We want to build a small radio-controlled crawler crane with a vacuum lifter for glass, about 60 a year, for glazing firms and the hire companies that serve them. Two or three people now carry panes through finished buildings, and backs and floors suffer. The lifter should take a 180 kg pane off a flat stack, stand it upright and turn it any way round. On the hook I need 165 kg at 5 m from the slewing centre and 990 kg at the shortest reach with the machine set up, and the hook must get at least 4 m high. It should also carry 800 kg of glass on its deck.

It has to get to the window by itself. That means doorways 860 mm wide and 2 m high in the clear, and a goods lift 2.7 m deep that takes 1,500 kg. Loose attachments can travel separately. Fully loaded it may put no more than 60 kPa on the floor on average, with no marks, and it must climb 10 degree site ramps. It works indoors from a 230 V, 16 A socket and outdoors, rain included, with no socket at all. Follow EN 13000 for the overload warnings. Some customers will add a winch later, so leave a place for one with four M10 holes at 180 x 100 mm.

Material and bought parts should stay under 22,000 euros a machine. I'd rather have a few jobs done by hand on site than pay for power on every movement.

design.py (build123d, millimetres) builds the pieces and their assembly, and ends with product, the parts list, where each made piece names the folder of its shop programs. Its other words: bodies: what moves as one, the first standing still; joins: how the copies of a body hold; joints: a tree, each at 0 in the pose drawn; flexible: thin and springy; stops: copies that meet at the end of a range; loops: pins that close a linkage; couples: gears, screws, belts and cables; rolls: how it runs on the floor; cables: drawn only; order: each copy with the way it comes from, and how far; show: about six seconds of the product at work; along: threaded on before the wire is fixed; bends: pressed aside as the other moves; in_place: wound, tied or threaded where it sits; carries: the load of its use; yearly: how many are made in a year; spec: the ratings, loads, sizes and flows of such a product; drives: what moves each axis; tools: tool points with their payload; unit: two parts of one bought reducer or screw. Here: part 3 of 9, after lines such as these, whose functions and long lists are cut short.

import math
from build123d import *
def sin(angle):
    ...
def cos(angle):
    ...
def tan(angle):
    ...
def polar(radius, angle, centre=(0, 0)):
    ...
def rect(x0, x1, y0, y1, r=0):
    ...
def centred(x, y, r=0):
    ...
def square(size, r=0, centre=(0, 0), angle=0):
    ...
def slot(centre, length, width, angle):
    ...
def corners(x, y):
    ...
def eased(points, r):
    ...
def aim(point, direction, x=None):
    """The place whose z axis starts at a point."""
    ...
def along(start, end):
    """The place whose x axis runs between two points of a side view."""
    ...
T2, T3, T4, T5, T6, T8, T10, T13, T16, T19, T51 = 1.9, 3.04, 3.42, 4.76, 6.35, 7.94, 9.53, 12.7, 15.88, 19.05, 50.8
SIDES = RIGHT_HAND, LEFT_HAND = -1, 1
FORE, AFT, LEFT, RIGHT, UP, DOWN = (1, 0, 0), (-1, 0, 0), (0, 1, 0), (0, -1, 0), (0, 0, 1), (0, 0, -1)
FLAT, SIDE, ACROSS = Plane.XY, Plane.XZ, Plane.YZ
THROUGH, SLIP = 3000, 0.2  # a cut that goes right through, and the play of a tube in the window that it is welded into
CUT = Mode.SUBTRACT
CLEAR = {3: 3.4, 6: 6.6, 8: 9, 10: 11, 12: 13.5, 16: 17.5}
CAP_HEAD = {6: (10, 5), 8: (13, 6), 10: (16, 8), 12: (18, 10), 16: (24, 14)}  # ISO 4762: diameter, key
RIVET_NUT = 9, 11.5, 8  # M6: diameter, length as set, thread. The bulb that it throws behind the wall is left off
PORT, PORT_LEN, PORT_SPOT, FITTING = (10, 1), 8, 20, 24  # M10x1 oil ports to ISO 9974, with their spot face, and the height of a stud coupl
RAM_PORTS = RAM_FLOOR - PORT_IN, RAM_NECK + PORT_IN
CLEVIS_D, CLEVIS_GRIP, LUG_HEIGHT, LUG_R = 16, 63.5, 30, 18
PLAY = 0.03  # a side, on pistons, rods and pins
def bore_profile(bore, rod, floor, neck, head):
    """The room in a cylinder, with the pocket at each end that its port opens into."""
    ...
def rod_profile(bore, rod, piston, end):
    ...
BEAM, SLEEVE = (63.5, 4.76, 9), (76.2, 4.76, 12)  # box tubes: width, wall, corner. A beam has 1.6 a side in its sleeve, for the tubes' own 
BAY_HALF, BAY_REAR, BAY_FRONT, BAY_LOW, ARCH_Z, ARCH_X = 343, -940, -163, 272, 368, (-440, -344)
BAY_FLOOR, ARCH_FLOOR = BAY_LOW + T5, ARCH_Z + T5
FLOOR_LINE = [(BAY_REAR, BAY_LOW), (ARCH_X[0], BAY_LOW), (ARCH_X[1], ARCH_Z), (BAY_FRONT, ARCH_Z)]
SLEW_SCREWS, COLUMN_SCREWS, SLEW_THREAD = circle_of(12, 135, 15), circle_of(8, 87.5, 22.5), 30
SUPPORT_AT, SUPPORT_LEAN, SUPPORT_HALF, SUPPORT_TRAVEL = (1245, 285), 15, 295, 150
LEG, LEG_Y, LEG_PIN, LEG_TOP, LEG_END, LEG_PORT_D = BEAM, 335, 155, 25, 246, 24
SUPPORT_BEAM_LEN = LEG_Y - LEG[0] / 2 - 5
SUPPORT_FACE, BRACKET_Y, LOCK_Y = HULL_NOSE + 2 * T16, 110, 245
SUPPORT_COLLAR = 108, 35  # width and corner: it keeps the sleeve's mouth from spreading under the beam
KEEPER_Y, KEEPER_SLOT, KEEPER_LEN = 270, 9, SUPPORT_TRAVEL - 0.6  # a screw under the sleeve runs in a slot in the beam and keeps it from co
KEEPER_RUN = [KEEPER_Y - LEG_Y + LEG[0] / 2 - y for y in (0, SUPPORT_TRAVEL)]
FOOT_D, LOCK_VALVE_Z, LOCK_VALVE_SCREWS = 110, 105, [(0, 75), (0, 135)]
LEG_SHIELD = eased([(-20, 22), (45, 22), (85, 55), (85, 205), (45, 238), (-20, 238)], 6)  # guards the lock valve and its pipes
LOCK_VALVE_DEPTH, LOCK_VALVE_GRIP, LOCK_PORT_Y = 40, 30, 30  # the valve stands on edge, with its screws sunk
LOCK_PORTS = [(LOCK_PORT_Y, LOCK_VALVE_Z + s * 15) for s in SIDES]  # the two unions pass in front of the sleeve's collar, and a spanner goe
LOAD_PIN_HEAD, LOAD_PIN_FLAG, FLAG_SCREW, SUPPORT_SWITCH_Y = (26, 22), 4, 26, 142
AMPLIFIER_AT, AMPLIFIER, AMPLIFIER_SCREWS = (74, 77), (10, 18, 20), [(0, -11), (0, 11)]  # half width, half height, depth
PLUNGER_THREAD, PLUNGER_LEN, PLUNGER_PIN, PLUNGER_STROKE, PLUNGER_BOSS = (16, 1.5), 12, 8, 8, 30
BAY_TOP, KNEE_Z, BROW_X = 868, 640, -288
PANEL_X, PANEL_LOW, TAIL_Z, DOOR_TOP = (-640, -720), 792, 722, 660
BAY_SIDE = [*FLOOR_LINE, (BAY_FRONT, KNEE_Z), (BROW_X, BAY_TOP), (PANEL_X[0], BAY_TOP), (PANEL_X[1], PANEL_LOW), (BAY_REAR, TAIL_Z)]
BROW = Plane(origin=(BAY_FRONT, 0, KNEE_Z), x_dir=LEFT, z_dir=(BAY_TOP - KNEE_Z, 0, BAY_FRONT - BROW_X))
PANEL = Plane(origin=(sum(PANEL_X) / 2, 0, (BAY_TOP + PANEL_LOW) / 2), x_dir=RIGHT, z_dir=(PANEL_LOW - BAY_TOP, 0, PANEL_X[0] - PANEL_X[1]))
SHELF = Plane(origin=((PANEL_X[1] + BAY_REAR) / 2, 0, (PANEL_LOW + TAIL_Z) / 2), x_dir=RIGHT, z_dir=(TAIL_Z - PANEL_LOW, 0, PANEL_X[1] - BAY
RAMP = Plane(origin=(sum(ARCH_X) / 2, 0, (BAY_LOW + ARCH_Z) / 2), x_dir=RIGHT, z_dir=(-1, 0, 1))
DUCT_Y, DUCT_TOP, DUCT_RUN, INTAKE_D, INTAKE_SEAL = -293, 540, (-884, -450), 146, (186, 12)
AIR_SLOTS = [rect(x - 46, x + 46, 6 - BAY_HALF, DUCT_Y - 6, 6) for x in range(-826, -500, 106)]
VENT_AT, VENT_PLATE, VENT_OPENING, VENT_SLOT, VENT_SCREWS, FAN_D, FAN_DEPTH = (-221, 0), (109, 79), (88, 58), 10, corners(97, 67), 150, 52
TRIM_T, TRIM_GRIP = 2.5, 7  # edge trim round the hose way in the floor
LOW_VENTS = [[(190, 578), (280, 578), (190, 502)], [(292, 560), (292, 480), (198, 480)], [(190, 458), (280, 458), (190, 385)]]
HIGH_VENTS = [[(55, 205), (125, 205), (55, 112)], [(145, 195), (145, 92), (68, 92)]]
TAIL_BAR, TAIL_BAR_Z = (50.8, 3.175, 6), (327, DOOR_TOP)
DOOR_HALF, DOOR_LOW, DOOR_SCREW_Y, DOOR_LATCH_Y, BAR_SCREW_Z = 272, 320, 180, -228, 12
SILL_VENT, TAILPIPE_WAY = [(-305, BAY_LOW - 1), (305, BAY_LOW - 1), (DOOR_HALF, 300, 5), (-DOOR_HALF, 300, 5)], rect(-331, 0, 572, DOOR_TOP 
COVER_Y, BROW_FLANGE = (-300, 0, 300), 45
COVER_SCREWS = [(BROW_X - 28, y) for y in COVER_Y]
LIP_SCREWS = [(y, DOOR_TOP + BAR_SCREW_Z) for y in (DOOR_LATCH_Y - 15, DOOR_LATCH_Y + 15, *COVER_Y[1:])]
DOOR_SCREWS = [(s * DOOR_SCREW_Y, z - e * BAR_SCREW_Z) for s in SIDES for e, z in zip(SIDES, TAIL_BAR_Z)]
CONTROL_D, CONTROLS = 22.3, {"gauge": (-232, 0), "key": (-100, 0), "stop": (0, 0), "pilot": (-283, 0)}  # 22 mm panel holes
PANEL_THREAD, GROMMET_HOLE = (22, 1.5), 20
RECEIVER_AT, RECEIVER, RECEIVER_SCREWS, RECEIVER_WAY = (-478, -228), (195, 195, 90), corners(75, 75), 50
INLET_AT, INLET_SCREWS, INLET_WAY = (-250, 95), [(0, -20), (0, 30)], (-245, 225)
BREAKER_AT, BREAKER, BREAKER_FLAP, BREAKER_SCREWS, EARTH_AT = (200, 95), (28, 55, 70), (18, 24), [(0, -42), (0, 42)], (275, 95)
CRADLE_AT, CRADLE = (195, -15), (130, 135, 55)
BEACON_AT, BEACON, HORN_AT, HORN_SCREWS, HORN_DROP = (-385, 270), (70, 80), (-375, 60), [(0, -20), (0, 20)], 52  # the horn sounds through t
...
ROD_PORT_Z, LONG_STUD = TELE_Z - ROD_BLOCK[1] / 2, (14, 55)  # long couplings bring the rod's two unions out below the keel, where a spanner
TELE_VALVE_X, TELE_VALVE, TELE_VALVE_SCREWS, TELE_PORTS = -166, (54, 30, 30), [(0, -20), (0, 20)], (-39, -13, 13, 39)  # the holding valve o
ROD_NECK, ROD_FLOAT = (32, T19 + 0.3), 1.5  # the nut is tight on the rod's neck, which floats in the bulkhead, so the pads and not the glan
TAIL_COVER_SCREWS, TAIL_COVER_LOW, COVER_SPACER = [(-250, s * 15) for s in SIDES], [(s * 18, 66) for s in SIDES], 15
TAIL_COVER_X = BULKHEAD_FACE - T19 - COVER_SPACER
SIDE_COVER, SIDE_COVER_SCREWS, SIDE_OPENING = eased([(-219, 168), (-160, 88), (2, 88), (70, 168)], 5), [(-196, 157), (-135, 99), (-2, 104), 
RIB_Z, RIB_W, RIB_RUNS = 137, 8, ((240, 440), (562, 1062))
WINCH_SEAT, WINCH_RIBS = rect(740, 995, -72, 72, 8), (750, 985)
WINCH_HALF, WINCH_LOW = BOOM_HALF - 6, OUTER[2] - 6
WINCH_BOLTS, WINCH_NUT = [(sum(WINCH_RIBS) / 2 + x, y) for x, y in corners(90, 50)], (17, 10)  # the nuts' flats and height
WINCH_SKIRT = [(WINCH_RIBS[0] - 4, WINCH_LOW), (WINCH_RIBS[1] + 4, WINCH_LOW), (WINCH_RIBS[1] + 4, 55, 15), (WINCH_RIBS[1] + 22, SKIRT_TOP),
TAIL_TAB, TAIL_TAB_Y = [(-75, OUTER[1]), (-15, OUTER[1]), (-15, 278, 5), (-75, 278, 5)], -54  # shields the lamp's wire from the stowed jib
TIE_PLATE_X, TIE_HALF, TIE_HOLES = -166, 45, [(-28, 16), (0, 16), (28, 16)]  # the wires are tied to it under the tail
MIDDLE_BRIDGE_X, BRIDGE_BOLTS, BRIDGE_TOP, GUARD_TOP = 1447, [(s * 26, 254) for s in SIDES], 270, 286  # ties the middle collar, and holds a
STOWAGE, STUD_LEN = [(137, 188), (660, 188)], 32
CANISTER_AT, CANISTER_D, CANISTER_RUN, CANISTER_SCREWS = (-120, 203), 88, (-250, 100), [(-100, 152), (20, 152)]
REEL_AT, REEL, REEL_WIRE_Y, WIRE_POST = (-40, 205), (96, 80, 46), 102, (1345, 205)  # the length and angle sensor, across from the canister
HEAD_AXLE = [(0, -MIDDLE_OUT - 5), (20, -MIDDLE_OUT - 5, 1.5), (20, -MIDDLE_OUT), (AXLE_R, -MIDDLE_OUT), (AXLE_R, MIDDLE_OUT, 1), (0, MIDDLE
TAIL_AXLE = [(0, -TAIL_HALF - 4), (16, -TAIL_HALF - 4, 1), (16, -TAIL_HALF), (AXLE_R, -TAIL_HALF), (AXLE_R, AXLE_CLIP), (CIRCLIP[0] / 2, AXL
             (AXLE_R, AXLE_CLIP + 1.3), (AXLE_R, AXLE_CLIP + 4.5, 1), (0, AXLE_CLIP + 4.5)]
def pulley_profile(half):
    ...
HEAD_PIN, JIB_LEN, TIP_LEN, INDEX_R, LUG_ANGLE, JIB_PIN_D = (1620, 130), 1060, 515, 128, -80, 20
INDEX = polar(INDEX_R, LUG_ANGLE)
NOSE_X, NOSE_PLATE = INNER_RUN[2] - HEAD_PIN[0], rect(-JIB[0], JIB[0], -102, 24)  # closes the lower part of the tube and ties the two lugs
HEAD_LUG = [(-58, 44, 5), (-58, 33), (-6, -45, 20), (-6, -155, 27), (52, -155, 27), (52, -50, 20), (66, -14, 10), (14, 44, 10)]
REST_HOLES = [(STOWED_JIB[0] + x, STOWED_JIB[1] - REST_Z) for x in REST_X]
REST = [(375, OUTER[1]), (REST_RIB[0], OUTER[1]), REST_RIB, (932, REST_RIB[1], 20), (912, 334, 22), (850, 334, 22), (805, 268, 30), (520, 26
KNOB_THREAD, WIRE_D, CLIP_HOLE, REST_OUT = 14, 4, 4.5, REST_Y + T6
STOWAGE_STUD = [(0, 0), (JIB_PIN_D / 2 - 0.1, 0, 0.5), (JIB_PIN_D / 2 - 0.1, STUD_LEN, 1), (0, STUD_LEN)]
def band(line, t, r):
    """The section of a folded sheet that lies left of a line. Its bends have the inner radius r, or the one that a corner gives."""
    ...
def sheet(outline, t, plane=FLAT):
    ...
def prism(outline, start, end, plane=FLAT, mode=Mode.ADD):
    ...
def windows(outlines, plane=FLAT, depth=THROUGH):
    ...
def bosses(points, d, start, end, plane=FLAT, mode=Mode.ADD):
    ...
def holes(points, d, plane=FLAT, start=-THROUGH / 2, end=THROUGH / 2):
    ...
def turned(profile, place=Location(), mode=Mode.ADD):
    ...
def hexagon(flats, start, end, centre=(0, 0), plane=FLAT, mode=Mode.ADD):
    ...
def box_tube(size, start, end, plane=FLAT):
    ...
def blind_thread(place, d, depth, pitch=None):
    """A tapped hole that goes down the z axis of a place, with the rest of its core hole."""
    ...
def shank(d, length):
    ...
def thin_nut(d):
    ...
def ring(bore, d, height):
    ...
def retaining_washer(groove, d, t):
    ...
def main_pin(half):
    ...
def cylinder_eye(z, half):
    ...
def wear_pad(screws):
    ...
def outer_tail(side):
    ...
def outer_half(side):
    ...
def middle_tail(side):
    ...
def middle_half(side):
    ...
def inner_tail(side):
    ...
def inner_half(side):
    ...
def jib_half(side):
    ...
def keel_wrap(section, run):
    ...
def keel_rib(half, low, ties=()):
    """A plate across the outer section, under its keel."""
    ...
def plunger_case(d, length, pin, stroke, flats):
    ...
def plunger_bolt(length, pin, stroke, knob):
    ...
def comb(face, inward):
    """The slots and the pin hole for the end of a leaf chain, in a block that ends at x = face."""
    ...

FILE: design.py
def make_support_sleeve():
    with BuildPart() as part:
        box_tube(SLEEVE, -SUPPORT_HALF, SUPPORT_HALF, SIDE)
        holes([(0, s * LOCK_Y) for s in SIDES], PLUNGER_THREAD[0], FLAT, 0, SLEEVE[0])
        holes([(0, s * KEEPER_Y) for s in SIDES], 8, FLAT, -SLEEVE[0], 0)
        holes([(s * SUPPORT_SWITCH_Y, 0) for s in SIDES], 12, ACROSS, -SLEEVE[0], 0)
    return part.part


def make_support_collar():
    with BuildPart() as part:
        sheet(square(*SUPPORT_COLLAR), T13, SIDE)
        windows([square(SLEEVE[0] + SLIP, SLEEVE[2])], SIDE)
    return part.part


def make_support_beam():
    with BuildPart() as part:
        box_tube(BEAM, 0, SUPPORT_BEAM_LEN, SIDE)
        holes([(0, LOCK_Y - LEG_Y + LEG[0] / 2 - y) for y in (0, SUPPORT_TRAVEL)], PLUNGER_PIN + 0.3, FLAT, 0, BEAM[0])
        with BuildSketch(FLAT.offset(-BEAM[0] / 2)):
            with Locations((0, sum(KEEPER_RUN) / 2)):
                SlotCenterToCenter(KEEPER_LEN, KEEPER_SLOT, rotation=90)
        extrude(amount=BEAM[1], mode=CUT)
    return part.part


def make_support_leg():
    with BuildPart() as part:
        box_tube(LEG, -LEG_TOP, LEG_END)
        holes([(0, 0)], CLEVIS_D, ACROSS)
        holes([(0, z) for z in RAM_PORTS], LEG_PORT_D, SIDE, -LEG[0], 0)
        holes(LOCK_VALVE_SCREWS, 6, SIDE, -LEG[0], 0)
        holes([(0, FLAG_SCREW)], 6, ACROSS)
    return part.part


def make_leg_cap():
    with BuildPart() as part:
        sheet(square(LEG[0] - 4, LEG[2] - 2), T5)
    return part.part


def make_leg_shield():
    with BuildPart() as part:
        sheet(LEG_SHIELD, T3, ACROSS)
        holes([(AMPLIFIER_AT[0] + y, AMPLIFIER_AT[1] + z) for y, z in AMPLIFIER_SCREWS], CLEAR[3], ACROSS)
    return part.part


def make_support_foot():
    with BuildPart() as part:
        bosses([(0, 0)], FOOT_D, 0, T8)
    return part.part


def make_lock_valve():
    with BuildPart() as part:
        prism(rect(-10, 20, 62, 148, 3), -LOCK_VALVE_DEPTH, 0, SIDE)
        for z in (48, 148):
            hexagon(22, z, z + 14, (5, LOCK_VALVE_DEPTH / 2))
        holes(LOCK_PORTS, PORT[0], ACROSS, 10, 20)
        holes(LOCK_VALVE_SCREWS, CLEAR[6], SIDE)
        holes(LOCK_VALVE_SCREWS, CAP_HEAD[6][0] + 1, SIDE, -LOCK_VALVE_DEPTH, -LOCK_VALVE_GRIP)
    return part.part


def make_support_lock_boss():
    return ring(PLUNGER_THREAD[0], PLUNGER_BOSS, T8)


def make_plunger_body():
    return plunger_case(PLUNGER_THREAD[0], PLUNGER_LEN, PLUNGER_PIN, PLUNGER_STROKE, 19)


def make_plunger_pin():
    return plunger_bolt(PLUNGER_LEN, PLUNGER_PIN, PLUNGER_STROKE, 30)


def make_bay_floor():
    with BuildPart() as part:
        prism(band(FLOOR_LINE, T5, 6), -BAY_HALF, BAY_HALF, SIDE)
        windows([floor_way(0)], RAMP, 30)
        windows(AIR_SLOTS)
        holes([FUEL_DRAIN], DRAIN_HOLE)
        for (x0, y0), points in ((ENGINE_AT, ENGINE_FEET), (TANK_AT, TANK_SCREWS), (VALVES_AT, VALVE_SCREWS), (FUEL_AT, FUEL_SCREWS)):
            holes([(x0 + x, y0 + y) for x, y in points], CLEAR[8])
    return part.part


def make_edge_trim():
    with BuildPart() as part:
        prism(floor_way(0), 0, T5)
        for z in (-TRIM_T, T5):
            prism(floor_way(TRIM_GRIP), z, z + TRIM_T)
        windows([floor_way(-TRIM_T)])
    return part.part


def make_bay_side():
    with BuildPart() as part:
        sheet(BAY_SIDE, T5, SIDE)
        windows([eased(vent, 5) for vent in SIDE_VENTS], SIDE)
        holes(BALLAST_BOLTS, PEG[0] + SLIP, SIDE)
        holes([(BOARD_AT[0] + x, BOARD_AT[1] + z) for x, z in BOX_SCREWS], 6, SIDE)
    return part.part


def make_bay_front():
    with BuildPart() as part:
        prism(band([(BAY_FRONT, ARCH_FLOOR), (BAY_FRONT, KNEE_Z), (BROW_X, BAY_TOP), (BROW_X - BROW_FLANGE, BAY_TOP)], T3, T3), -BAY_HALF, BAY_HALF, SIDE)
        windows([[(s * y, z, 3) for y, z in vent] for vent in LOW_VENTS for s in SIDES], ACROSS)
        windows([[(s * y, z, 3) for y, z in vent] for vent in HIGH_VENTS for s in SIDES], BROW, 20)
        holes([(INLET_AT[0] + x, INLET_AT[1] + y) for x, y in INLET_SCREWS], CLEAR[6], BROW, -10, 10)
        holes([EARTH_AT] + [(BREAKER_AT[0] + x, BREAKER_AT[1] + y) for x, y in BREAKER_SCREWS], CLEAR[6], BROW, -10, 10)
        windows([[(BREAKER_AT[0] + x, BREAKER_AT[1] + y, r) for x, y, r in rect(-BREAKER_FLAP[0] - 1, BREAKER_FLAP[0] + 1, -BREAKER_FLAP[1] - 1, BREAKER_FLAP[1] + 1, 3)]], BROW, 20)
        holes([INLET_WAY], GROMMET_HOLE, BROW, -10, 10)
        holes(COVER_SCREWS, RIVET_NUT[0], FLAT, BAY_TOP - 10, BAY_TOP + 10)
    return part.part


def make_tail_bar():
    with BuildPart() as part:
        box_tube(TAIL_BAR, -BAY_HALF, BAY_HALF, SIDE)
        holes([(y, BAR_SCREW_Z) for y, z in LIP_SCREWS] + corners(DOOR_SCREW_Y, BAR_SCREW_Z), RIVET_NUT[0], ACROSS, -TAIL_BAR[0], 0)
    return part.part


def make_bay_cover():
    with BuildPart() as part:
        prism(band([(BAY_REAR, DOOR_TOP + 1), (BAY_REAR, TAIL_Z), (PANEL_X[1], PANEL_LOW), (PANEL_X[0], BAY_TOP), (BROW_X - 8, BAY_TOP)], T2, T2), -BAY_HALF + 1, BAY_HALF - 1, SIDE)
        holes(COVER_SCREWS + [(RECEIVER_AT[0] + x, RECEIVER_AT[1] + y) for x, y in RECEIVER_SCREWS], CLEAR[6])
        holes([RECEIVER_AT], RECEIVER_WAY)
        holes([BEACON_AT], CONTROL_D)
        holes([(HORN_AT[0] + x, HORN_AT[1] + y) for x, y in HORN_SCREWS], CLEAR[6])
        holes(LIP_SCREWS, CLEAR[6], ACROSS)
        holes(CONTROLS.values(), CONTROL_D, PANEL, -10, 10)
        holes([FUEL_HATCH_AT], FUEL_OPENING, SHELF, -10, 10)
        windows([[(VENT_AT[0] + x, VENT_AT[1] + y, r) for x, y, r in centred(*VENT_OPENING, 6)]], SHELF, 20)
        holes([(VENT_AT[0] + x, VENT_AT[1] + y) for x, y in VENT_SCREWS], CLEAR[6], SHELF, -10, 10)
    return part.part


def make_bay_door():
    with BuildPart() as part:
        sheet(rect(1 - DOOR_HALF, DOOR_HALF - 1, DOOR_LOW + 1, DOOR_TOP - 1, 4), T2, ACROSS)
        holes(DOOR_SCREWS, CLEAR[6], ACROSS)
    return part.part


def make_door_frame():
    with BuildPart() as part:
        sheet(rect(-BAY_HALF, BAY_HALF, BAY_LOW, DOOR_TOP - 1, 2), T2, ACROSS)
        for outline in (rect(-DOOR_HALF, DOOR_HALF, DOOR_LOW, DOOR_TOP + 20, 4), TAILPIPE_WAY, SILL_VENT):
            windows([outline], ACROSS)
    return part.part


def make_door_latch():
    with BuildPart() as part:
        prism(centred(23, 10, 3), 0, 3)
        prism(centred(8, 10), 0, 26)
        prism(rect(-6, 6, -24, -10), 0.3, 6)  # its bolt, which slides up off the door, is drawn shut and as part of it
        turned([(0, 10), (8, 10), (8, 28), (17, 31), (17, 40, 3), (0, 40)], aim((0, 0, 18), LEFT))
        holes([(s * 15, 0) for s in SIDES], CLEAR[6])
    return part.part


def make_vent_plate():
    with BuildPart() as part:
        sheet(centred(*VENT_PLATE, 6), T2)
        windows([slot((0, 16 * k), 2 * VENT_OPENING[0], VENT_SLOT, 0) for k in range(-3, 4)])
        holes(VENT_SCREWS, CLEAR[6])
    return part.part


def make_bay_fan():
    with BuildPart() as part:
        prism(centred(VENT_PLATE[0] - 4, VENT_PLATE[1] - 4, 6), -14, 0)
        bosses([(0, 0)], FAN_D, -FAN_DEPTH, -14)
        prism(centred(*VENT_OPENING, 6), -11, 0, mode=CUT)
        holes([(0, 0)], FAN_D - 10)
        bosses([(0, 0)], 56, -FAN_DEPTH, -16)  # its blades and guard are left off
        for arm in (centred(FAN_D / 2 - 2, 4), centred(4, FAN_D / 2 - 2)):
            prism(arm, -FAN_DEPTH, 4 - FAN_DEPTH)
        holes(VENT_SCREWS, 6, FLAT, -11, 0)
    return part.part


def make_intake_duct():
    with BuildPart() as part:
        prism(band([(DUCT_Y, BAY_FLOOR), (DUCT_Y, DUCT_TOP), (-BAY_HALF, DUCT_TOP)], T2, T2), *DUCT_RUN, ACROSS)
        holes([(ENGINE_AT[0], SHAFT_Z)], INTAKE_D, SIDE)
    return part.part


def make_duct_end():
    with BuildPart() as part:
        sheet([(-BAY_HALF, BAY_FLOOR), (DUCT_Y, BAY_FLOOR), (DUCT_Y, DUCT_TOP, 2 * T2), (-BAY_HALF, DUCT_TOP)], T2, ACROSS)
    return part.part


def make_intake_seal():
    return ring(INTAKE_D, *INTAKE_SEAL)


def make_heat_shield():
    with BuildPart() as part:
        prism(band(SHIELD, T2, T2), BAY_FLOOR, SHIELD_TOP)
    return part.part


def make_transmitter_cradle():
    with BuildPart() as part:
        width, depth, height = CRADLE
        prism(band([(-depth / 2 - T2, height), (-depth / 2 - T2, 0), (depth / 2 + T2, 0), (depth / 2 + T2, height)], T2, T2), -width / 2, width / 2, ACROSS)
        holes([(s * (width / 2 - 12), height - 12) for s in SIDES], CLEAR[6], SIDE, 0, depth)
    return part.part


def make_ballast_plate():
    with BuildPart() as part:
        sheet(BALLAST, T10, SIDE)
        windows(BALLAST_GRIPS + BALLAST_NOTCHES + [eased(vent, 5) for vent in BALLAST_VENTS + SIDE_VENTS], SIDE)
        holes(BALLAST_BOLTS, PEG[0] + 1.5, SIDE)
    return part.part


def make_ballast_face_plate():
    with BuildPart() as part:
        sheet(BALLAST, T13, SIDE)
        windows(BALLAST_GRIPS + BALLAST_NOTCHES + [eased(BIG_RECESS, 5), eased(LOW_RECESS, 5)], SIDE)
        windows([[(x0 + x, z0 + z, 5) for x, z in DIAMOND] for x0, z0 in DIAMONDS_AT], SIDE)
        holes(BALLAST_BOLTS, PEG[0] + 1.5, SIDE)
    return part.part


def make_ballast_peg():
    with BuildPart() as part:
        turned(BALLAST_PEG)
    return part.part


def make_engine():
    with BuildPart() as part:
        prism(rect(-100, 100, -95, 95, 12), 0, 40)
        for d, start, end in ((190, -PTO_Y, 80), (236, 80, 148), (170, 148, 166), (PTO_D, -PTO_Y - 50, -PTO_Y)):  # crankcase, fan cover, intake screen, shaft
            bosses([(0, CRANK_Z)], d, start, end, SIDE)
        barrel = Plane(origin=(0, 10, CRANK_Z), x_dir=LEFT, z_dir=(-cos(25), 0, sin(25)))
        prism(square(90, 12), 60, 205, barrel)
        for k in range(6):
            prism(square(124, 16), 104 + 13 * k, 109 + 13 * k, barrel)
        prism(rect(-180, -40, 225, 355, 25), 50, SILENCER_Y, SIDE)  # silencer
        bosses([EXHAUST], EXHAUST_D, SILENCER_Y, SILENCER_Y + 15, SIDE)
        prism(rect(-195, -40, 225, 365, 25), -105, 30, SIDE)  # air cleaner and carburettor
        prism(rect(-60, 40, -60, 60), 200, 250)
        bosses([STARTER], 64, -20, 90, SIDE)
        holes(ENGINE_FEET, 8, FLAT, 0, 16)
        holes([(x, CRANK_Z + z) for x, z in BELL_SCREWS], 8, SIDE, -PTO_Y, 16 - PTO_Y)
    return part.part


def make_tailpipe():
    with BuildPart() as part:
        with BuildLine():
            FilletPolyline((0, -SILENCER_Y - 1), (0, -TAILPIPE_Y), (BAY_REAR - 8 - ENGINE_AT[0] - EXHAUST[0], -TAILPIPE_Y), radius=20)
        with BuildSketch(SIDE.offset(SILENCER_Y + 1)):
            Circle(EXHAUST_D / 2 + 1.5)
            Circle(EXHAUST_D / 2, mode=CUT)
        sweep()
        turned([(EXHAUST_D / 2 + r, SILENCER_Y + y) for r, y, _ in rect(1, 4, 2, 14)], SIDE.location)
    return part.part


def make_fuel_tank():
    with BuildPart() as part:
        (length, half, height), (y, z), r = FUEL_TANK, SPILL_CUP, SPILL_CUP_D / 2
        prism(centred(length, half, 14), 0, height)
        with BuildSketch(Plane((0, -20, height)), Plane((0, y, z))):
            Circle(24)
        loft()
        turned([(0, 0), (r, 0, 2), (r, 30), (r - 2, 30), (r - 2, 3), (24, 3), (24, 15), (32, 15), (32, 38, 4), (0, 38)], Pos(0, y, z))
        holes(FUEL_SCREWS, 8, FLAT, 0, 14)
    return part.part


def make_fuel_hatch():
    return ring(CLEAR[8], FUEL_HATCH_D, T2)


def make_hatch_bar():
    with BuildPart() as part:
        sheet(rect(-FUEL_HATCH_D / 2, FUEL_HATCH_D / 2, -10, 10, 5), T8)
        holes([(0, 0)], 8)
    return part.part


def make_engine_mount():
    with BuildPart() as part:
        turned([(4, 0), (20, 0), (20, MOUNT_H), (4, MOUNT_H), (4, MOUNT_H + 12), (0, MOUNT_H + 12), (0, 13), (4, 13)])
    return part.part


def make_pump_coupling():
    with BuildPart() as part:
        turned([(PTO_D / 2, 15), (27.5, 15, 1), (27.5, 78, 1), (PUMP_SHAFT / 2, 78), (PUMP_SHAFT / 2, 54), (PTO_D / 2, 54)])
    return part.part


def make_bell_housing():
    with BuildPart() as part:
        turned([(42, 0), (75, 0), (75, 10), (50, 10), (50, BELL_LEN), (15, BELL_LEN), (15, BELL_LEN - 10), (42, BELL_LEN - 10)])
        holes(BELL_SCREWS, CLEAR[8])
        holes(PUMP_SCREWS, 8, FLAT, BELL_LEN - 10, BELL_LEN)
    return part.part


def make_gear_pump():
    with BuildPart() as part:
        prism(rect(-46, 46, -36, 36, 12), 0, 10)
        prism(rect(-27, 27, -40, 40, 14), 10, 80)
        turned([(0, -34), (PUMP_SHAFT / 2, -34), (PUMP_SHAFT / 2, -6), (14.95, -6), (14.95, 0), (0, 0)])
        holes(PUMP_SCREWS, CLEAR[8])
    return part.part

def make_tank_half():
    with BuildPart() as part:
        length, half, height = TANK
        prism(band([(0, 0), (half, 0), (half, height)], T3, T3), -length, length, ACROSS)
    return part.part


def make_tank_end():
    with BuildPart() as part:
        length, half, height = TANK
        prism(band([(length, height), (length, 0), (length + TANK_FOOT, 0)], T3, T3), -half, half, SIDE)
        holes(TANK_SCREWS[2:], CLEAR[8])
    return part.part


def make_tank_lid():
    with BuildPart() as part:
        sheet(rect(-TANK[0] - T3, TANK[0] + T3, -TANK[1], TANK[1], 3), T10)
        holes([(MAINS_X, 0)], 90)
        holes([(MAINS_X + x, y) for x, y in MAINS_SCREWS], 8)
        holes([(FILTER_X, 30), (FILLER_X, 30), SUCTION_AT], TANK_THREAD[0])
    return part.part


def make_mains_pump():
    with BuildPart() as part:
        prism(square(150, 12), 0, 10)
        turned([(0, -130), (35, -130, 5), (35, -4), (44.7, -4), (44.7, 0), (68, 0), (68, 205), (72, 205), (72, 265, 12), (0, 265)])
        prism(rect(-45, 45, -105, -60, 6), 90, 180)
        holes(MAINS_SCREWS, CLEAR[8])
    return part.part


def make_return_filter():
    with BuildPart() as part:
        turned([(0, -120), (10, -120), (10, -10), (TANK_THREAD[0] / 2, -10), (TANK_THREAD[0] / 2, 0), (22, 0), (22, 25), (38, 25), (38, 120, 6), (0, 120)])
    return part.part


def make_filler_cap():
    with BuildPart() as part:
        turned([(0, -10), (TANK_THREAD[0] / 2, -10), (TANK_THREAD[0] / 2, 0), (16, 0), (16, 15), (26, 15), (26, 45, 5), (0, 45)])
    return part.part


def make_suction_pipe():
    with BuildPart() as part:
        turned([(0, -220), (10, -220), (10, -10), (TANK_THREAD[0] / 2, -10), (TANK_THREAD[0] / 2, 0), (11, 0), (11, 35), (0, 35)])
        hexagon(30, 0, 12)
    return part.part


def make_valve_bank():
    with BuildPart() as part:
        half = VALVE_SLICES * SLICE / 2
        prism(rect(-48, 48, -half - 48, half + 48, 6), 0, 10)
        prism(rect(-45, 45, -half - 22, half + 22, 4), 10, VALVE_HEIGHT)
        bosses([(x, half + 11) for x in INLET_PORTS], 20, VALVE_HEIGHT, VALVE_HEIGHT + 12)
        slices = [SLICE * (k + 0.5) - half for k in range(VALVE_SLICES)]
        bosses([(x, y) for x in (-22, 22) for y in slices], 32, VALVE_HEIGHT, COIL_TOP)
        bosses([(y, z) for y in slices for z in VALVE_PORTS], 18, -58, -45, ACROSS)
        holes(VALVE_SCREWS, CLEAR[8])
    return part.part


def make_battery():
    with BuildPart() as part:
        prism(rect(-BATTERY[0] / 2, BATTERY[0] / 2, -BATTERY[1] / 2, BATTERY[1] / 2, 6), 0, BATTERY[2])
        chamfer(part.faces().sort_by(Axis.Z)[-1].edges(), 3)
        bosses([(-40, s * 58) for s in SIDES], 16, BATTERY[2], BATTERY[2] + 16)
    return part.part


def make_battery_tray():
    with BuildPart() as part:
        length, width = BATTERY[0] / 2, BATTERY[1] / 2
        sheet(rect(-length - 14, length + 14, -width - 28, width + 28, 10), T10)
        windows([rect(-length - 0.3, length + 0.3, -width - 0.3, width + 0.3, 6)])
        holes(STRAP_SCREWS, 8)
    return part.part


def make_battery_bar():
    with BuildPart() as part:
        sheet(rect(-15, 15, -BATTERY[1] / 2 - STRAP_FOOT, BATTERY[1] / 2 + STRAP_FOOT, 6), T6)
        holes(STRAP_SCREWS, CLEAR[8])
    return part.part


def make_relay_board():
    with BuildPart() as part:
        prism(rect(-BOARD[0] / 2, BOARD[0] / 2, -BOARD[1] / 2, BOARD[1] / 2), 0, BOARD_T)
        holes(BOARD_HOLES, 3.2)
    return part.part


def make_board_spacer():
    with BuildPart() as part:
        hexagon(5.5, 0, SPACER)
        shank(3, 4)
        holes([(0, 0)], 3, FLAT, SPACER - 7, SPACER)
    return part.part


def make_relay_case():
    with BuildPart() as part:
        length, width, depth = BOX
        prism(centred(length, width, 5), 0, depth)
        prism(centred(length + 20, 14, 5), 0, BOX_FOOT)
        prism(centred(length - BOX_WALL, width - BOX_WALL, 12), BOX_BACK, depth, mode=CUT)
        holes(GLANDS.values(), GLAND[0], SIDE, 0, width)
        holes(BOARD_HOLES, 3, FLAT, 0.5, BOX_BACK)
        holes(LID_SCREWS, 3, FLAT, depth - 9, depth)
        holes(BOX_SCREWS, CLEAR[6])
    return part.part


def make_relay_case_lid():
    with BuildPart() as part:
        prism(centred(*BOX[:2], 5), 0, BOX_FOOT)
        holes(LID_SCREWS, CLEAR[3])
    return part.part


def make_cable_gland():
    with BuildPart() as part:
        hexagon(15, 0, 3.5)
        turned([(0, -8), (GLAND[0] / 2, -8), (GLAND[0] / 2, 5.5), (8.35, 5.5), (8.35, 16), (7.95, 17.1), (6, 22), (0, 22)])
        holes([(0, 0)], 6.6)
    return part.part


def make_battery_charger():
    with BuildPart() as part:
        length, width, depth = CHARGER
        prism(centred(length, width, 6), 0, depth)
        prism(centred(length + 20, 14, 5), 0, BOX_FOOT)
        holes(BOX_SCREWS, CLEAR[6])
    return part.part


def make_sensor_box():
    with BuildPart() as part:
        prism(centred(*SENSOR_BOX[:2], 5), 0, BOX_FOOT)
        prism(centred(SENSOR_BOX[0] - 17, SENSOR_BOX[1], 5), 0, SENSOR_BOX[2])
        bosses([(SENSOR_PITCH * (k - 3), 0) for k in range(7)], 14, SENSOR_BOX[2], SENSOR_BOX[2] + 20)
        holes(SENSOR_BOX_SCREWS, CLEAR[6])
    return part.part


def make_spread_switch():
    with BuildPart() as part:
        hexagon(17, 0, 4)
        bosses([(0, 0)], 12, -SLEEVE[1], 40)
    return part.part


def make_load_pin():
    with BuildPart() as part:
        (head, height), r = LOAD_PIN_HEAD, CLEVIS_D / 2 - PLAY
        turned([(0, -CLEVIS_GRIP - 2), (r, -CLEVIS_GRIP - 2, 1), (r, 0), (head / 2, 0), (head / 2, height, 2), (0, height)])
        prism(rect(0, FLAG_SCREW + 9, -9, 9, 4), 0, LOAD_PIN_FLAG)
        holes([(FLAG_SCREW, 0)], CLEAR[6])
    return part.part


def make_pin_amplifier():
    with BuildPart() as part:
        prism(centred(*AMPLIFIER[:2], 3), 0, AMPLIFIER[2])
        holes(AMPLIFIER_SCREWS, 3, FLAT, 0, 8)
    return part.part


def make_receiver():
    with BuildPart() as part:
        length, width, height = RECEIVER
        prism(rect(-length / 2 + 2, length / 2 - 2, -width / 2 + 2, width / 2 - 2, 8), 0, height - 18)
        prism(rect(-length / 2, length / 2, -width / 2, width / 2, 10), height - 18, height)
        holes(RECEIVER_SCREWS, 6, FLAT, 0, 12)
        prism(rect(-75, -32, 42, 48, 2), length / 2 - 4, length / 2, ACROSS, CUT)  # the slot for its status lights
    return part.part


def make_transmitter():
    with BuildPart() as part:
        prism([(-110, 0), (110, 0), (122, 85, 10), (140, 125, 5), (-140, 125, 5), (-122, 85, 10)], -CRADLE[1] / 2 + 3, CRADLE[1] / 2 - 3, SIDE)
        windows([rect(-112, 112, 92, 160, 12)], SIDE)
        bosses([(-60, 0), (60, 0)], 44, 92, 104)
        bosses([(-60, 0), (60, 0)], 20, 104, 140)
        bosses([(0, -30)], 32, 92, 116)
    return part.part


def make_stop_button():
    with BuildPart() as part:
        turned([(0, -45), (10, -45), (10, -14), (11, -14), (11, 0), (15, 0), (15, 12), (20, 14), (20, 26, 5), (0, 26)])
    return part.part


def make_key_switch():
    with BuildPart() as part:
        turned([(0, -45), (10, -45), (10, -14), (11, -14), (11, 0), (15, 0), (15, 10, 2), (0, 10)])
        prism(rect(-11, 11, -1.5, 1.5), 10, 32)
    return part.part


def make_hour_meter():
    with BuildPart() as part:
        turned([(0, -35), (10, -35), (10, -14), (11, -14), (11, 0), (28, 0), (28, 14, 2), (23, 14), (23, 11), (0, 11)])
    return part.part


def make_pilot_lamp():
    with BuildPart() as part:
        turned([(0, -25), (10, -25), (10, -14), (11, -14), (11, 0), (17, 0), (17, 6), (13, 12, 2), (0, 12)])
    return part.part


def make_load_beacon():
    with BuildPart() as part:
        r, height = BEACON[0] / 2, BEACON[1]
        turned([(0, -25), (10, -25), (10, -14), (11, -14), (11, 0), (r, 0), (r, 18), (r - 2, 18), (r - 2, height, 10), (0, height)])
    return part.part


def make_horn():
    with BuildPart() as part:
        prism(centred(12, 30, 4), -16, 0)
        turned([(0, -18), (42, -18, 6), (42, 18), (37, 18), (12, 4), (0, 4)], aim((0, 0, -HORN_DROP), FORE))
        holes(HORN_SCREWS, 6, FLAT, -12, 0)
    return part.part


def make_panel_nut():
    with BuildPart() as part:
        hexagon(27, 0, 6)
        holes([(0, 0)], PANEL_THREAD[0])
    return part.part


def rubber_grommet(bore, hole, t):
    r = hole / 2
    with BuildPart() as part:
        turned([(bore / 2, -t - 2.5, 1), (r, -t - 2.5), (r + 1.5, -t), (r, -t), (r, 0), (r + 3, 0), (r + 3, 2.5, 1), (bore / 2, 2.5, 1)])
    return part.part


def make_grommet():
    return rubber_grommet(10, GROMMET_HOLE, T3)


def make_drain_grommet():
    return rubber_grommet(8, DRAIN_HOLE, T5)


def make_mains_breaker():
    with BuildPart() as part:
        half, length, depth = BREAKER
        prism(rect(-half, half, -length, length, 5), -depth, 0)
        prism(rect(-BREAKER_FLAP[0], BREAKER_FLAP[0], -BREAKER_FLAP[1], BREAKER_FLAP[1], 3), 0, T3 + 3)
        holes(BREAKER_SCREWS, 6, FLAT, -10, 0)
    return part.part


def make_earth_tag():
    with BuildPart() as part:
        prism([(-6, -6, 5), (6, -6, 5), (20, -2.5), (20, 2.5), (6, 6, 5), (-6, 6, 5)], 0, 1)
        holes([(0, 0)], 6.4)
    return part.part


def make_mains_inlet():
    with BuildPart() as part:
        prism(rect(-30, 30, -35, 45, 8), 0, 30)
        turned([(0, -85), (25, -85, 2), (25, -50), (38, -50), (38, -34, 2), (32, -34), (32, 25), (14, 60), (14, 80), (0, 80)], aim((0, 0, 40), LEFT))
        holes(INLET_SCREWS, 6, FLAT, 0, 10)
    return part.part


def make_column_base():
    with BuildPart() as part:
        sheet(COLUMN_BASE, T19)
        holes(COLUMN_SCREWS, CLEAR[16])
        holes([(0, 0)], 60)
    return part.part


def make_slew_stop():
    with BuildPart() as part:
        sheet(SLEW_STOP, T16, SIDE)
    return part.part


def make_column_side():
    with BuildPart() as part:
        sheet(COLUMN_SIDE, T10, SIDE)
        holes([PIVOT], BOSS_D + 0.3, SIDE)
        holes([TOE_PIN], PIN_D, SIDE)
        holes(WEIGHT_BOLTS, 12, SIDE)
        holes([polar(x, MANIFOLD_TURN, MANIFOLD_AT) for x, _ in MANIFOLD_SCREWS], 8, SIDE)
        windows(PLUG_WELDS, SIDE)
    return part.part


def make_column_back():
    with BuildPart() as part:
        prism(band(COLUMN_BACK[::-1], T6, 40), -COLUMN_IN, COLUMN_IN, SIDE)
        windows([rect(-34, 34, -32, 32, 10)], Plane(along(*COLUMN_BACK[1:]) * Pos(math.dist(COLUMN_BACK[1], BACK_WAY), 0, 0)), 30)
    return part.part


def make_column_front():
    with BuildPart() as part:
        prism(band(COLUMN_FRONT, T6, 40), -COLUMN_IN, COLUMN_IN, SIDE)
        windows([FRONT_WINDOW], Plane(along(*COLUMN_FRONT[1:])), 30)
    return part.part


def make_column_gusset():
    with BuildPart() as part:
        sheet(GUSSET, T8, ACROSS)
    return part.part


def make_weight_shelf():
    with BuildPart() as part:
        prism(band([WEIGHT[2][:2], WEIGHT[3][:2]], T6, 0), -T51 / 2 - 5, T51 / 2 + 5, SIDE)
    return part.part


def make_pivot_boss():
    with BuildPart() as part:
        turned(boss_profile(BOSS_D, ROD_EYE_HALF))
        holes([(0, grease_at(ROD_EYE_HALF))], 6, SIDE, 0, -BOSS_D)
    return part.part


def make_grease_nipple():
    with BuildPart() as part:
        hexagon(7, 0, 3)
        turned([(0, -5.5), (3, -5.5), (3, 3), (2.2, 4), (2.2, 6), (3.25, 7.5), (2.2, 10), (0, 10)])
    return part.part


def make_column_weight():
    with BuildPart() as part:
        sheet(WEIGHT, T51, SIDE)
        holes(WEIGHT_BOLTS, CLEAR[12], SIDE)
    return part.part


def make_weight_face_plate():
    with BuildPart() as part:
        sheet(WEIGHT, T10, SIDE)
        holes(WEIGHT_BOLTS, CLEAR[12], SIDE)
    return part.part


def make_hose_manifold():
    with BuildPart() as part:
        length, width, t = MANIFOLD
        prism(centred(length / 2, width / 2), 0, t)
        for p in MANIFOLD_PORTS:
            blind_thread(Pos(*p, t), BANJO[0], MANIFOLD_PORT, BANJO[1])
        for x, y in GALLERIES:
            turned([(0, 0), (PORT[0] / 2, 0), (PORT[0] / 2, PLUG_LEN + 2), (GALLERY_D / 2, PLUG_LEN + 2), (GALLERY_D / 2, length / 2 - x), (0, length / 2 - x + GALLERY_D / 2 / tan(59))], aim((length / 2, y, GALLERY_Z), AFT), CUT)
        holes(MANIFOLD_SCREWS, CLEAR[8])
    return part.part


def make_gallery_plug():
    with BuildPart() as part:
        shank(PORT[0], PLUG_LEN)  # its taper is left off
        hexagon(5, -4, 0, mode=CUT)
    return part.part


def make_bush():
    with BuildPart() as part:
        turned(BUSH)
    return part.part


def make_pin_cap():
    with BuildPart() as part:
        turned(PIN_CAP)
    return part.part


def make_pivot_pin():
    return main_pin(PIVOT_HALF)


def make_rod_pin():
    return main_pin(CHEEK_OUT)


def make_toe_pin():
    return main_pin(COLUMN_HALF)


def make_luff_barrel():
    with BuildPart() as part:
        turned([(0, LUFF_FOOT), (LUFF_D / 2, LUFF_FOOT, 1), (LUFF_D / 2, LUFF_HEAD, 1), (0, LUFF_HEAD)])
        cylinder_eye(0, TOE_EYE_HALF)
        bosses([(0, z) for z in LUFF_PORTS], BANJO_H, 0, BANJO_FACE, ACROSS)
        prism(rect(-VALVE_PAD[0] / 2, VALVE_PAD[0] / 2, PAD_Z - VALVE_PAD[1] / 2, PAD_Z + VALVE_PAD[1] / 2, 3), 0, LUFF_D / 2 + T13, ACROSS)
        turned(bore_profile(LUFF_BORE, LUFF_ROD, LUFF_FLOOR, LUFF_NECK, LUFF_HEAD), mode=CUT)
        holes([(0, z) for z in LUFF_PORTS], BANJO[0], ACROSS, BANJO_FACE - BANJO_STUD - 3, BANJO_FACE)
        holes([(0, z) for z in LUFF_PORTS], 7, ACROSS, 0, BANJO_FACE)
        holes([(y, PAD_Z + z) for y, z in HOLDING_SCREWS], 8, ACROSS, LUFF_D / 2 + 0.5, LUFF_D)
    return part.part


def make_luff_rod():
    with BuildPart() as part:
        turned(rod_profile(LUFF_BORE, LUFF_ROD, LUFF_PISTON_LEN, LUFF_ROD_LEN))
        cylinder_eye(LUFF_ROD_LEN, ROD_EYE_HALF)
    return part.part


def make_banjo_coupling():
    with BuildPart() as part:
        turned([(0, -BANJO_STUD), (BANJO[0] / 2, -BANJO_STUD), (BANJO[0] / 2, 0), (11, 0), (11, BANJO_H), (0, BANJO_H)])
        hexagon(19, BANJO_H, BANJO_H + 7)
        bosses([(0, BANJO_H / 2)], 16, 0, BANJO_REACH, ACROSS)
        hexagon(19, BANJO_REACH - 16, BANJO_REACH - 1, (0, BANJO_H / 2), ACROSS)
        holes([(0, 0)], 7, FLAT, -BANJO_STUD, BANJO_H / 2 + 4)
        holes([(0, BANJO_H / 2)], 7, ACROSS, 0, BANJO_REACH)
    return part.part


def make_holding_valve():
    with BuildPart() as part:
        width, length, height = HOLDING_VALVE
        prism(rect(-width / 2, width / 2, -length / 2, length / 2, 3), 0, height)
        for x in (-16, 16):
            hexagon(22, -length / 2 - 34, -length / 2, (x, 33), SIDE)
        hexagon(19, -length / 2 - UNION, length / 2 + UNION, (0, PIPE_X - LUFF_D / 2 - T13), SIDE)
        holes(HOLDING_SCREWS, CLEAR[8])
        holes(HOLDING_PORTS, PORT[0], ACROSS, -width / 2, 10 - width / 2)
    return part.part


def make_pressure_sensor():
    with BuildPart() as part:
        hexagon(22, 0, 9)
        turned([(0, -8), (PORT[0] / 2, -8), (PORT[0] / 2, 0), (10, 0), (10, 34), (0, 34)])
        prism(square(30, 4), 34, 62)
    return part.part


def make_outer_tail_right():
    return outer_tail(RIGHT_HAND)


def make_outer_tail_left():
    return outer_tail(LEFT_HAND)


def make_outer_half_right():
    return outer_half(RIGHT_HAND)


def make_outer_half_left():
    return outer_half(LEFT_HAND)


def make_middle_tail_right():
    return middle_tail(RIGHT_HAND)


def make_middle_tail_left():
    return middle_tail(LEFT_HAND)


def make_middle_half_right():
    return middle_half(RIGHT_HAND)


def make_middle_half_left():
    return middle_half(LEFT_HAND)


def make_inner_tail_right():
    return inner_tail(RIGHT_HAND)


def make_inner_tail_left():
    return inner_tail(LEFT_HAND)


def make_inner_half_right():
    return inner_half(RIGHT_HAND)


def make_inner_half_left():
    return inner_half(LEFT_HAND)


def make_boom_cheek():
    with BuildPart() as part:
        sheet(CHEEK, T10, SIDE)
        windows([CHEEK_SLOT], SIDE)
        holes([(0, 0), ROD_PIN], PIN_D, SIDE)
        holes([LIFTING_EYE], 26, SIDE)
        holes(FIXTURE_HOLES, CLEAR[6], SIDE)
    return part.part


def make_cheek_doubler():
    with BuildPart() as part:
        sheet(DOUBLER, T5, SIDE)
        holes([(0, 0)], PIN_D + 0.5, SIDE)
    return part.part


def make_boom_bulkhead():
    with BuildPart() as part:
        sheet(pentagon(OUTER, BULKHEAD_TOP), T19, ACROSS)
        holes([(0, TELE_Z)], ROD_NECK[0] + 2 * ROD_FLOAT, ACROSS)
        holes(TAIL_COVER_LOW, 6, ACROSS)
    return part.part


def make_rod_nut():
    with BuildPart() as part:
        turned([(ROD_STUD[0] / 2, 0), (22.5, 0), (22.5, 7, 2), (ROD_STUD[0] / 2, 7)])
        with PolarLocations(22.5, 4):
            Box(4, 5, 20, mode=CUT)
    return part.part


def make_long_coupling():
    with BuildPart() as part:
        d, stem = LONG_STUD
        turned([(0, -PORT_LEN), (PORT[0] / 2, -PORT_LEN), (PORT[0] / 2, 0), (d / 2 - 0.1, 0), (d / 2 - 0.1, stem), (6, stem), (6, stem + FITTING), (0, stem + FITTING)])
        hexagon(14, stem, stem + 7)
        hexagon(14, stem + 10, stem + FITTING - 1)
        holes([(0, 0)], 4)
    return part.part


def make_telescope_valve():
    with BuildPart() as part:
        length, width, height = TELE_VALVE
        prism(centred(length, width, 3), 0, height)
        for x in TELE_PORTS:
            hexagon(14, -width - FITTING, -width, (x, height / 2), SIDE)
        for s in SIDES:
            hexagon(22, width, width + 14, (s * length / 2, height / 2), SIDE)
        holes(TELE_VALVE_SCREWS, CLEAR[6])
    return part.part


def make_outer_collar():
    with BuildPart() as part:
        sheet(OUTER_COLLAR, T10, SIDE)
        holes(OUTER_PADS, 20, SIDE)
        windows([rect(x - 5, x + 5, 278, 302, 2) for x in (BRIDGE_X - 70, BRIDGE_X)], SIDE)  # the front one is a plug weld to the bridge
    return part.part


def make_middle_collar():
    with BuildPart() as part:
        sheet(MIDDLE_COLLAR, T5, SIDE)
        holes(MIDDLE_PADS, 21, SIDE)
        holes([HEAD_PULLEY], PULLEY_AXLE, SIDE)
    return part.part


def make_collar_doubler():
    with BuildPart() as part:
        sheet(MIDDLE_DOUBLER, T8, SIDE)
        holes(MIDDLE_PADS, 20, SIDE)
        holes([HEAD_PULLEY], PULLEY_AXLE, SIDE)
        holes([WIRE_POST], 6, SIDE)
    return part.part


def make_outer_keel_wrap():
    return keel_wrap(OUTER, OUTER_WRAP)


def make_middle_keel_wrap():
    return keel_wrap(MIDDLE, MIDDLE_WRAP)


def make_collar_bridge():
    with BuildPart() as part:
        sheet(rect(-BOOM_HALF, BOOM_HALF, OUTER[1], 310), T13, ACROSS)
        holes([(0, HEAD_PULLEY[1] + CHAIN_R)], CLEAR[12], ACROSS)
    return part.part


def make_middle_bridge():
    with BuildPart() as part:
        sheet(rect(-MIDDLE[0], MIDDLE[0], MIDDLE[1], BRIDGE_TOP), T13, ACROSS)
        holes(BRIDGE_BOLTS, CLEAR[10], ACROSS)
    return part.part


def make_chain_guard():
    with BuildPart() as part:
        sheet([(-40, 240, 4), (40, 240, 4), (40, BRIDGE_TOP, 4), (PULLEY_HALF, GUARD_TOP, 4), (-PULLEY_HALF, GUARD_TOP, 4), (-40, BRIDGE_TOP, 4)], T3, ACROSS)
        holes(BRIDGE_BOLTS, CLEAR[10], ACROSS)
    return part.part


def make_winch_seat():
    with BuildPart() as part:
        sheet(WINCH_SEAT, T6)
        holes(WINCH_BOLTS, CLEAR[10])
    return part.part


def make_winch_nut():
    with BuildPart() as part:
        hexagon(WINCH_NUT[0], 0, WINCH_NUT[1])
        holes([(0, 0)], 10)
    return part.part


def make_winch_rib():
    return keel_rib(WINCH_HALF, WINCH_LOW)


def make_winch_skirt():
    with BuildPart() as part:
        sheet(WINCH_SKIRT, T5, SIDE)
    return part.part


def make_tail_tab():
    with BuildPart() as part:
        sheet(TAIL_TAB, T5, SIDE)
    return part.part


def make_tie_plate():
    return keel_rib(TIE_HALF, 0, TIE_HOLES)


def make_jib_rest():
    with BuildPart() as part:
        sheet(REST, T6, SIDE)
        holes(REST_HOLES, JIB_PIN_D, SIDE)
    return part.part


def make_stowage_stud():
    with BuildPart() as part:
        turned(STOWAGE_STUD)
        blind_thread(Pos(0, 0, STUD_LEN), 8, KNOB_THREAD)
    return part.part


def make_tail_cover():
    with BuildPart() as part:
        prism(band([(TAIL_COVER_X, OUTER[2]), (TAIL_COVER_X, 84), (-281, OUTER[1]), (-236, OUTER[1])], T2, T2), -BOOM_HALF, BOOM_HALF, SIDE)
        windows([[(s * 4, OUTER[2] - 1), (s * 80, OUTER[2] - 1), (s * 80, OUTER[2] + 44)] for s in SIDES], ACROSS)
        holes(TAIL_COVER_SCREWS, CLEAR[6], FLAT, OUTER[1] - 1, OUTER[1] + 5)
        holes(TAIL_COVER_LOW, CLEAR[6], ACROSS)
    return part.part


def make_side_cover():
    with BuildPart() as part:
        sheet(SIDE_COVER, T2, SIDE)
        holes(SIDE_COVER_SCREWS + CANISTER_SCREWS, CLEAR[6], SIDE)
    return part.part


def make_short_rib():
    with BuildPart() as part:
        sheet(rect(*RIB_RUNS[0], RIB_Z - RIB_W / 2, RIB_Z + RIB_W / 2, 2), T3, SIDE)
    return part.part


def make_long_rib():
    with BuildPart() as part:
        sheet(rect(*RIB_RUNS[1], RIB_Z - RIB_W / 2, RIB_Z + RIB_W / 2, 2), T3, SIDE)
    return part.part


def make_middle_end_plate():
    with BuildPart() as part:
        sheet(pentagon(MIDDLE, MIDDLE[1] - WALL), T13, ACROSS)
        holes([(0, TELE_Z)], TELE_D + 1, ACROSS)
        windows([rect(-CHAIN_HALF - 5, CHAIN_HALF + 5, TELE_Z, TAIL_PULLEY[1] - CHAIN_R + 11, 4)], ACROSS)  # chain way
        holes([(y, TELE_Z + z) for y, z in TELE_SCREWS], 10, ACROSS)
    return part.part


def make_tail_cheek():
    with BuildPart() as part:
        sheet(TAIL_CHEEK, T19, SIDE)
        holes([TAIL_PULLEY], PULLEY_AXLE, SIDE)
        for x, _ in TAIL_SCREWS:
            blind_thread(Pos(TAIL_END + TAIL_PAD_X + x, 0, MIDDLE[1]), 6, TAIL_THREAD)
    return part.part


def make_inner_end_plate():
    with BuildPart() as part:
        sheet(rect(1 - INNER[0], INNER[0] - 1, BULKHEAD_TOP + 2, INNER[1] - 1, 10), T8, ACROSS)
    return part.part


def make_anchor_block():
    with BuildPart() as part:
        nose = ANCHOR_PIN_X - COMB_PIN
        sheet([(nose, -CHAIN_HALF), (-18, -CHAIN_HALF, 2), *rect(-18, 18, -23, 23, 3), (-18, CHAIN_HALF, 2), (nose, CHAIN_HALF)], T13)
        holes(BLOCK_SCREWS, 8)
        comb(nose, 1)
    return part.part


def make_chain_lug():
    with BuildPart() as part:
        sheet(rect(0, CHAIN_LUG, -CHAIN_HALF, CHAIN_HALF), T13)
        comb(CHAIN_LUG, -1)
    return part.part


def make_chain_pin():
    with BuildPart() as part:
        r, (groove, _, t) = CHAIN_PIN / 2 - 0.01, CHAIN_CLIP
        turned([(0, -CHAIN_HALF - 1.5), (4, -CHAIN_HALF - 1.5), (4, -CHAIN_HALF), (r, -CHAIN_HALF), (r, CHAIN_HALF + 0.2), (groove / 2, CHAIN_HALF + 0.2), (groove / 2, CHAIN_HALF + 0.25 + t),
                (r, CHAIN_HALF + 0.25 + t), (r, CHAIN_HALF + 2.5, 0.3), (0, CHAIN_HALF + 2.5)])
    return part.part


def make_chain_clip():
    return retaining_washer(*CHAIN_CLIP)


def make_top_pad():
    return wear_pad(TOP_SCREWS)


def make_tail_pad():
    return wear_pad(TAIL_SCREWS)


def make_keel_pad():
    with BuildPart() as part:
        prism(rect(-KEEL_PAD[0] / 2, KEEL_PAD[0] / 2, -KEEL_PAD[1] / 2, KEEL_PAD[1] / 2, 4), -PAD_T, 0)
        holes([(x, 0) for x in KEEL_SCREWS], INSERT[0])
    return part.part


def make_pad_insert():
    with BuildPart() as part:
        bosses([(0, 0)], INSERT[0], -INSERT[1], 0)
        holes([(0, 0)], 6)
    return part.part


def make_tail_puck():
    with BuildPart() as part:
        turned(PUCK)
    return part.part


def make_side_pad():
    with BuildPart() as part:
        turned(SIDE_PAD)
    return part.part


def make_pad_adjuster():
    with BuildPart() as part:
        turned(PAD_ADJUSTER)
        hexagon(PAD_KEY + 0.1, -PAD_SCREW_LEN, 0, mode=CUT)
    return part.part


def make_thin_nut_m20():
    return thin_nut(20)


def make_thin_nut_m12():
    return thin_nut(12)

def make_chain_pulley():
    with BuildPart() as part:
        turned(pulley_profile(HEAD_HUB))
    return part.part


def make_tail_pulley():
    with BuildPart() as part:
        turned(pulley_profile(TAIL_HUB))
    return part.part


def make_pulley_bush():
    return ring(PULLEY_AXLE, PULLEY_BUSH[0] + 0.04, PULLEY_BUSH[1])


def make_head_pulley_axle():
    with BuildPart() as part:
        turned(HEAD_AXLE)
        blind_thread(Pos(0, 0, MIDDLE_OUT), 10, CAP_THREAD)
    return part.part


def make_tail_pulley_axle():
    with BuildPart() as part:
        turned(TAIL_AXLE)
    return part.part


def make_circlip():
    with BuildPart() as part:
        bore, d, t = CIRCLIP
        turned([(bore / 2, 0), (bore / 2 + 3, 0), (bore / 2 + 3, t), (bore / 2, t)])
        prism(rect(bore / 2, d / 2 - 0.5, -5.5, 5.5, 1.5), 0, t)
        windows([rect(0, d, -1, 1)])
        holes([(bore / 2 + 2.3, s * 3.2) for s in SIDES], 2)
    return part.part


def make_chain_anchor():
    with BuildPart() as part:
        prism(rect(-CHAIN_HALF, CHAIN_HALF, -8, 8, 2), 0, 18)
        shank(12, 45)
    return part.part


def make_telescope_barrel():
    with BuildPart() as part:
        prism(rect(-50, 50, -32, 32, 8), -16, 0)
        bosses([(0, 0)], TELE_D, 0, TELE_LEN)
        holes([(0, 0)], TELE_BORE, FLAT, 30, 30 + 44 + STROKE)
        holes([(0, 0)], TELE_ROD + 0.1, FLAT, -16, 30)
        holes(TELE_SCREWS, CLEAR[10])
    return part.part


def make_telescope_rod():
    with BuildPart() as part:
        width, height, length = ROD_BLOCK
        bosses([(0, 0)], TELE_ROD, ROD_SHOULDER - ROD_NECK[1] - 9, 30 + STROKE)
        bosses([(0, 0)], ROD_NECK[0], ROD_SHOULDER - ROD_NECK[1], ROD_SHOULDER)
        bosses([(0, 0)], TELE_BORE - 0.1, 30 + STROKE, 30 + 44 + STROKE)
        prism(rect(-width / 2, width / 2, -height / 2, height / 2, 3), ROD_SHOULDER, ROD_SHOULDER + length)
        holes([(s * ROD_PORT_Y, ROD_SHOULDER + length / 2) for s in SIDES], PORT[0], SIDE, height / 2 - PORT_LEN - 1.5, height / 2)
    return part.part


def make_head_lug():
    with BuildPart() as part:
        sheet(HEAD_LUG, T19, SIDE)
        holes([(0, 0), INDEX], JIB_PIN_D, SIDE)
    return part.part


def make_nose_plate():
    with BuildPart() as part:
        sheet(NOSE_PLATE, T5, ACROSS)
    return part.part


def make_jib_half_right():
    return jib_half(RIGHT_HAND)
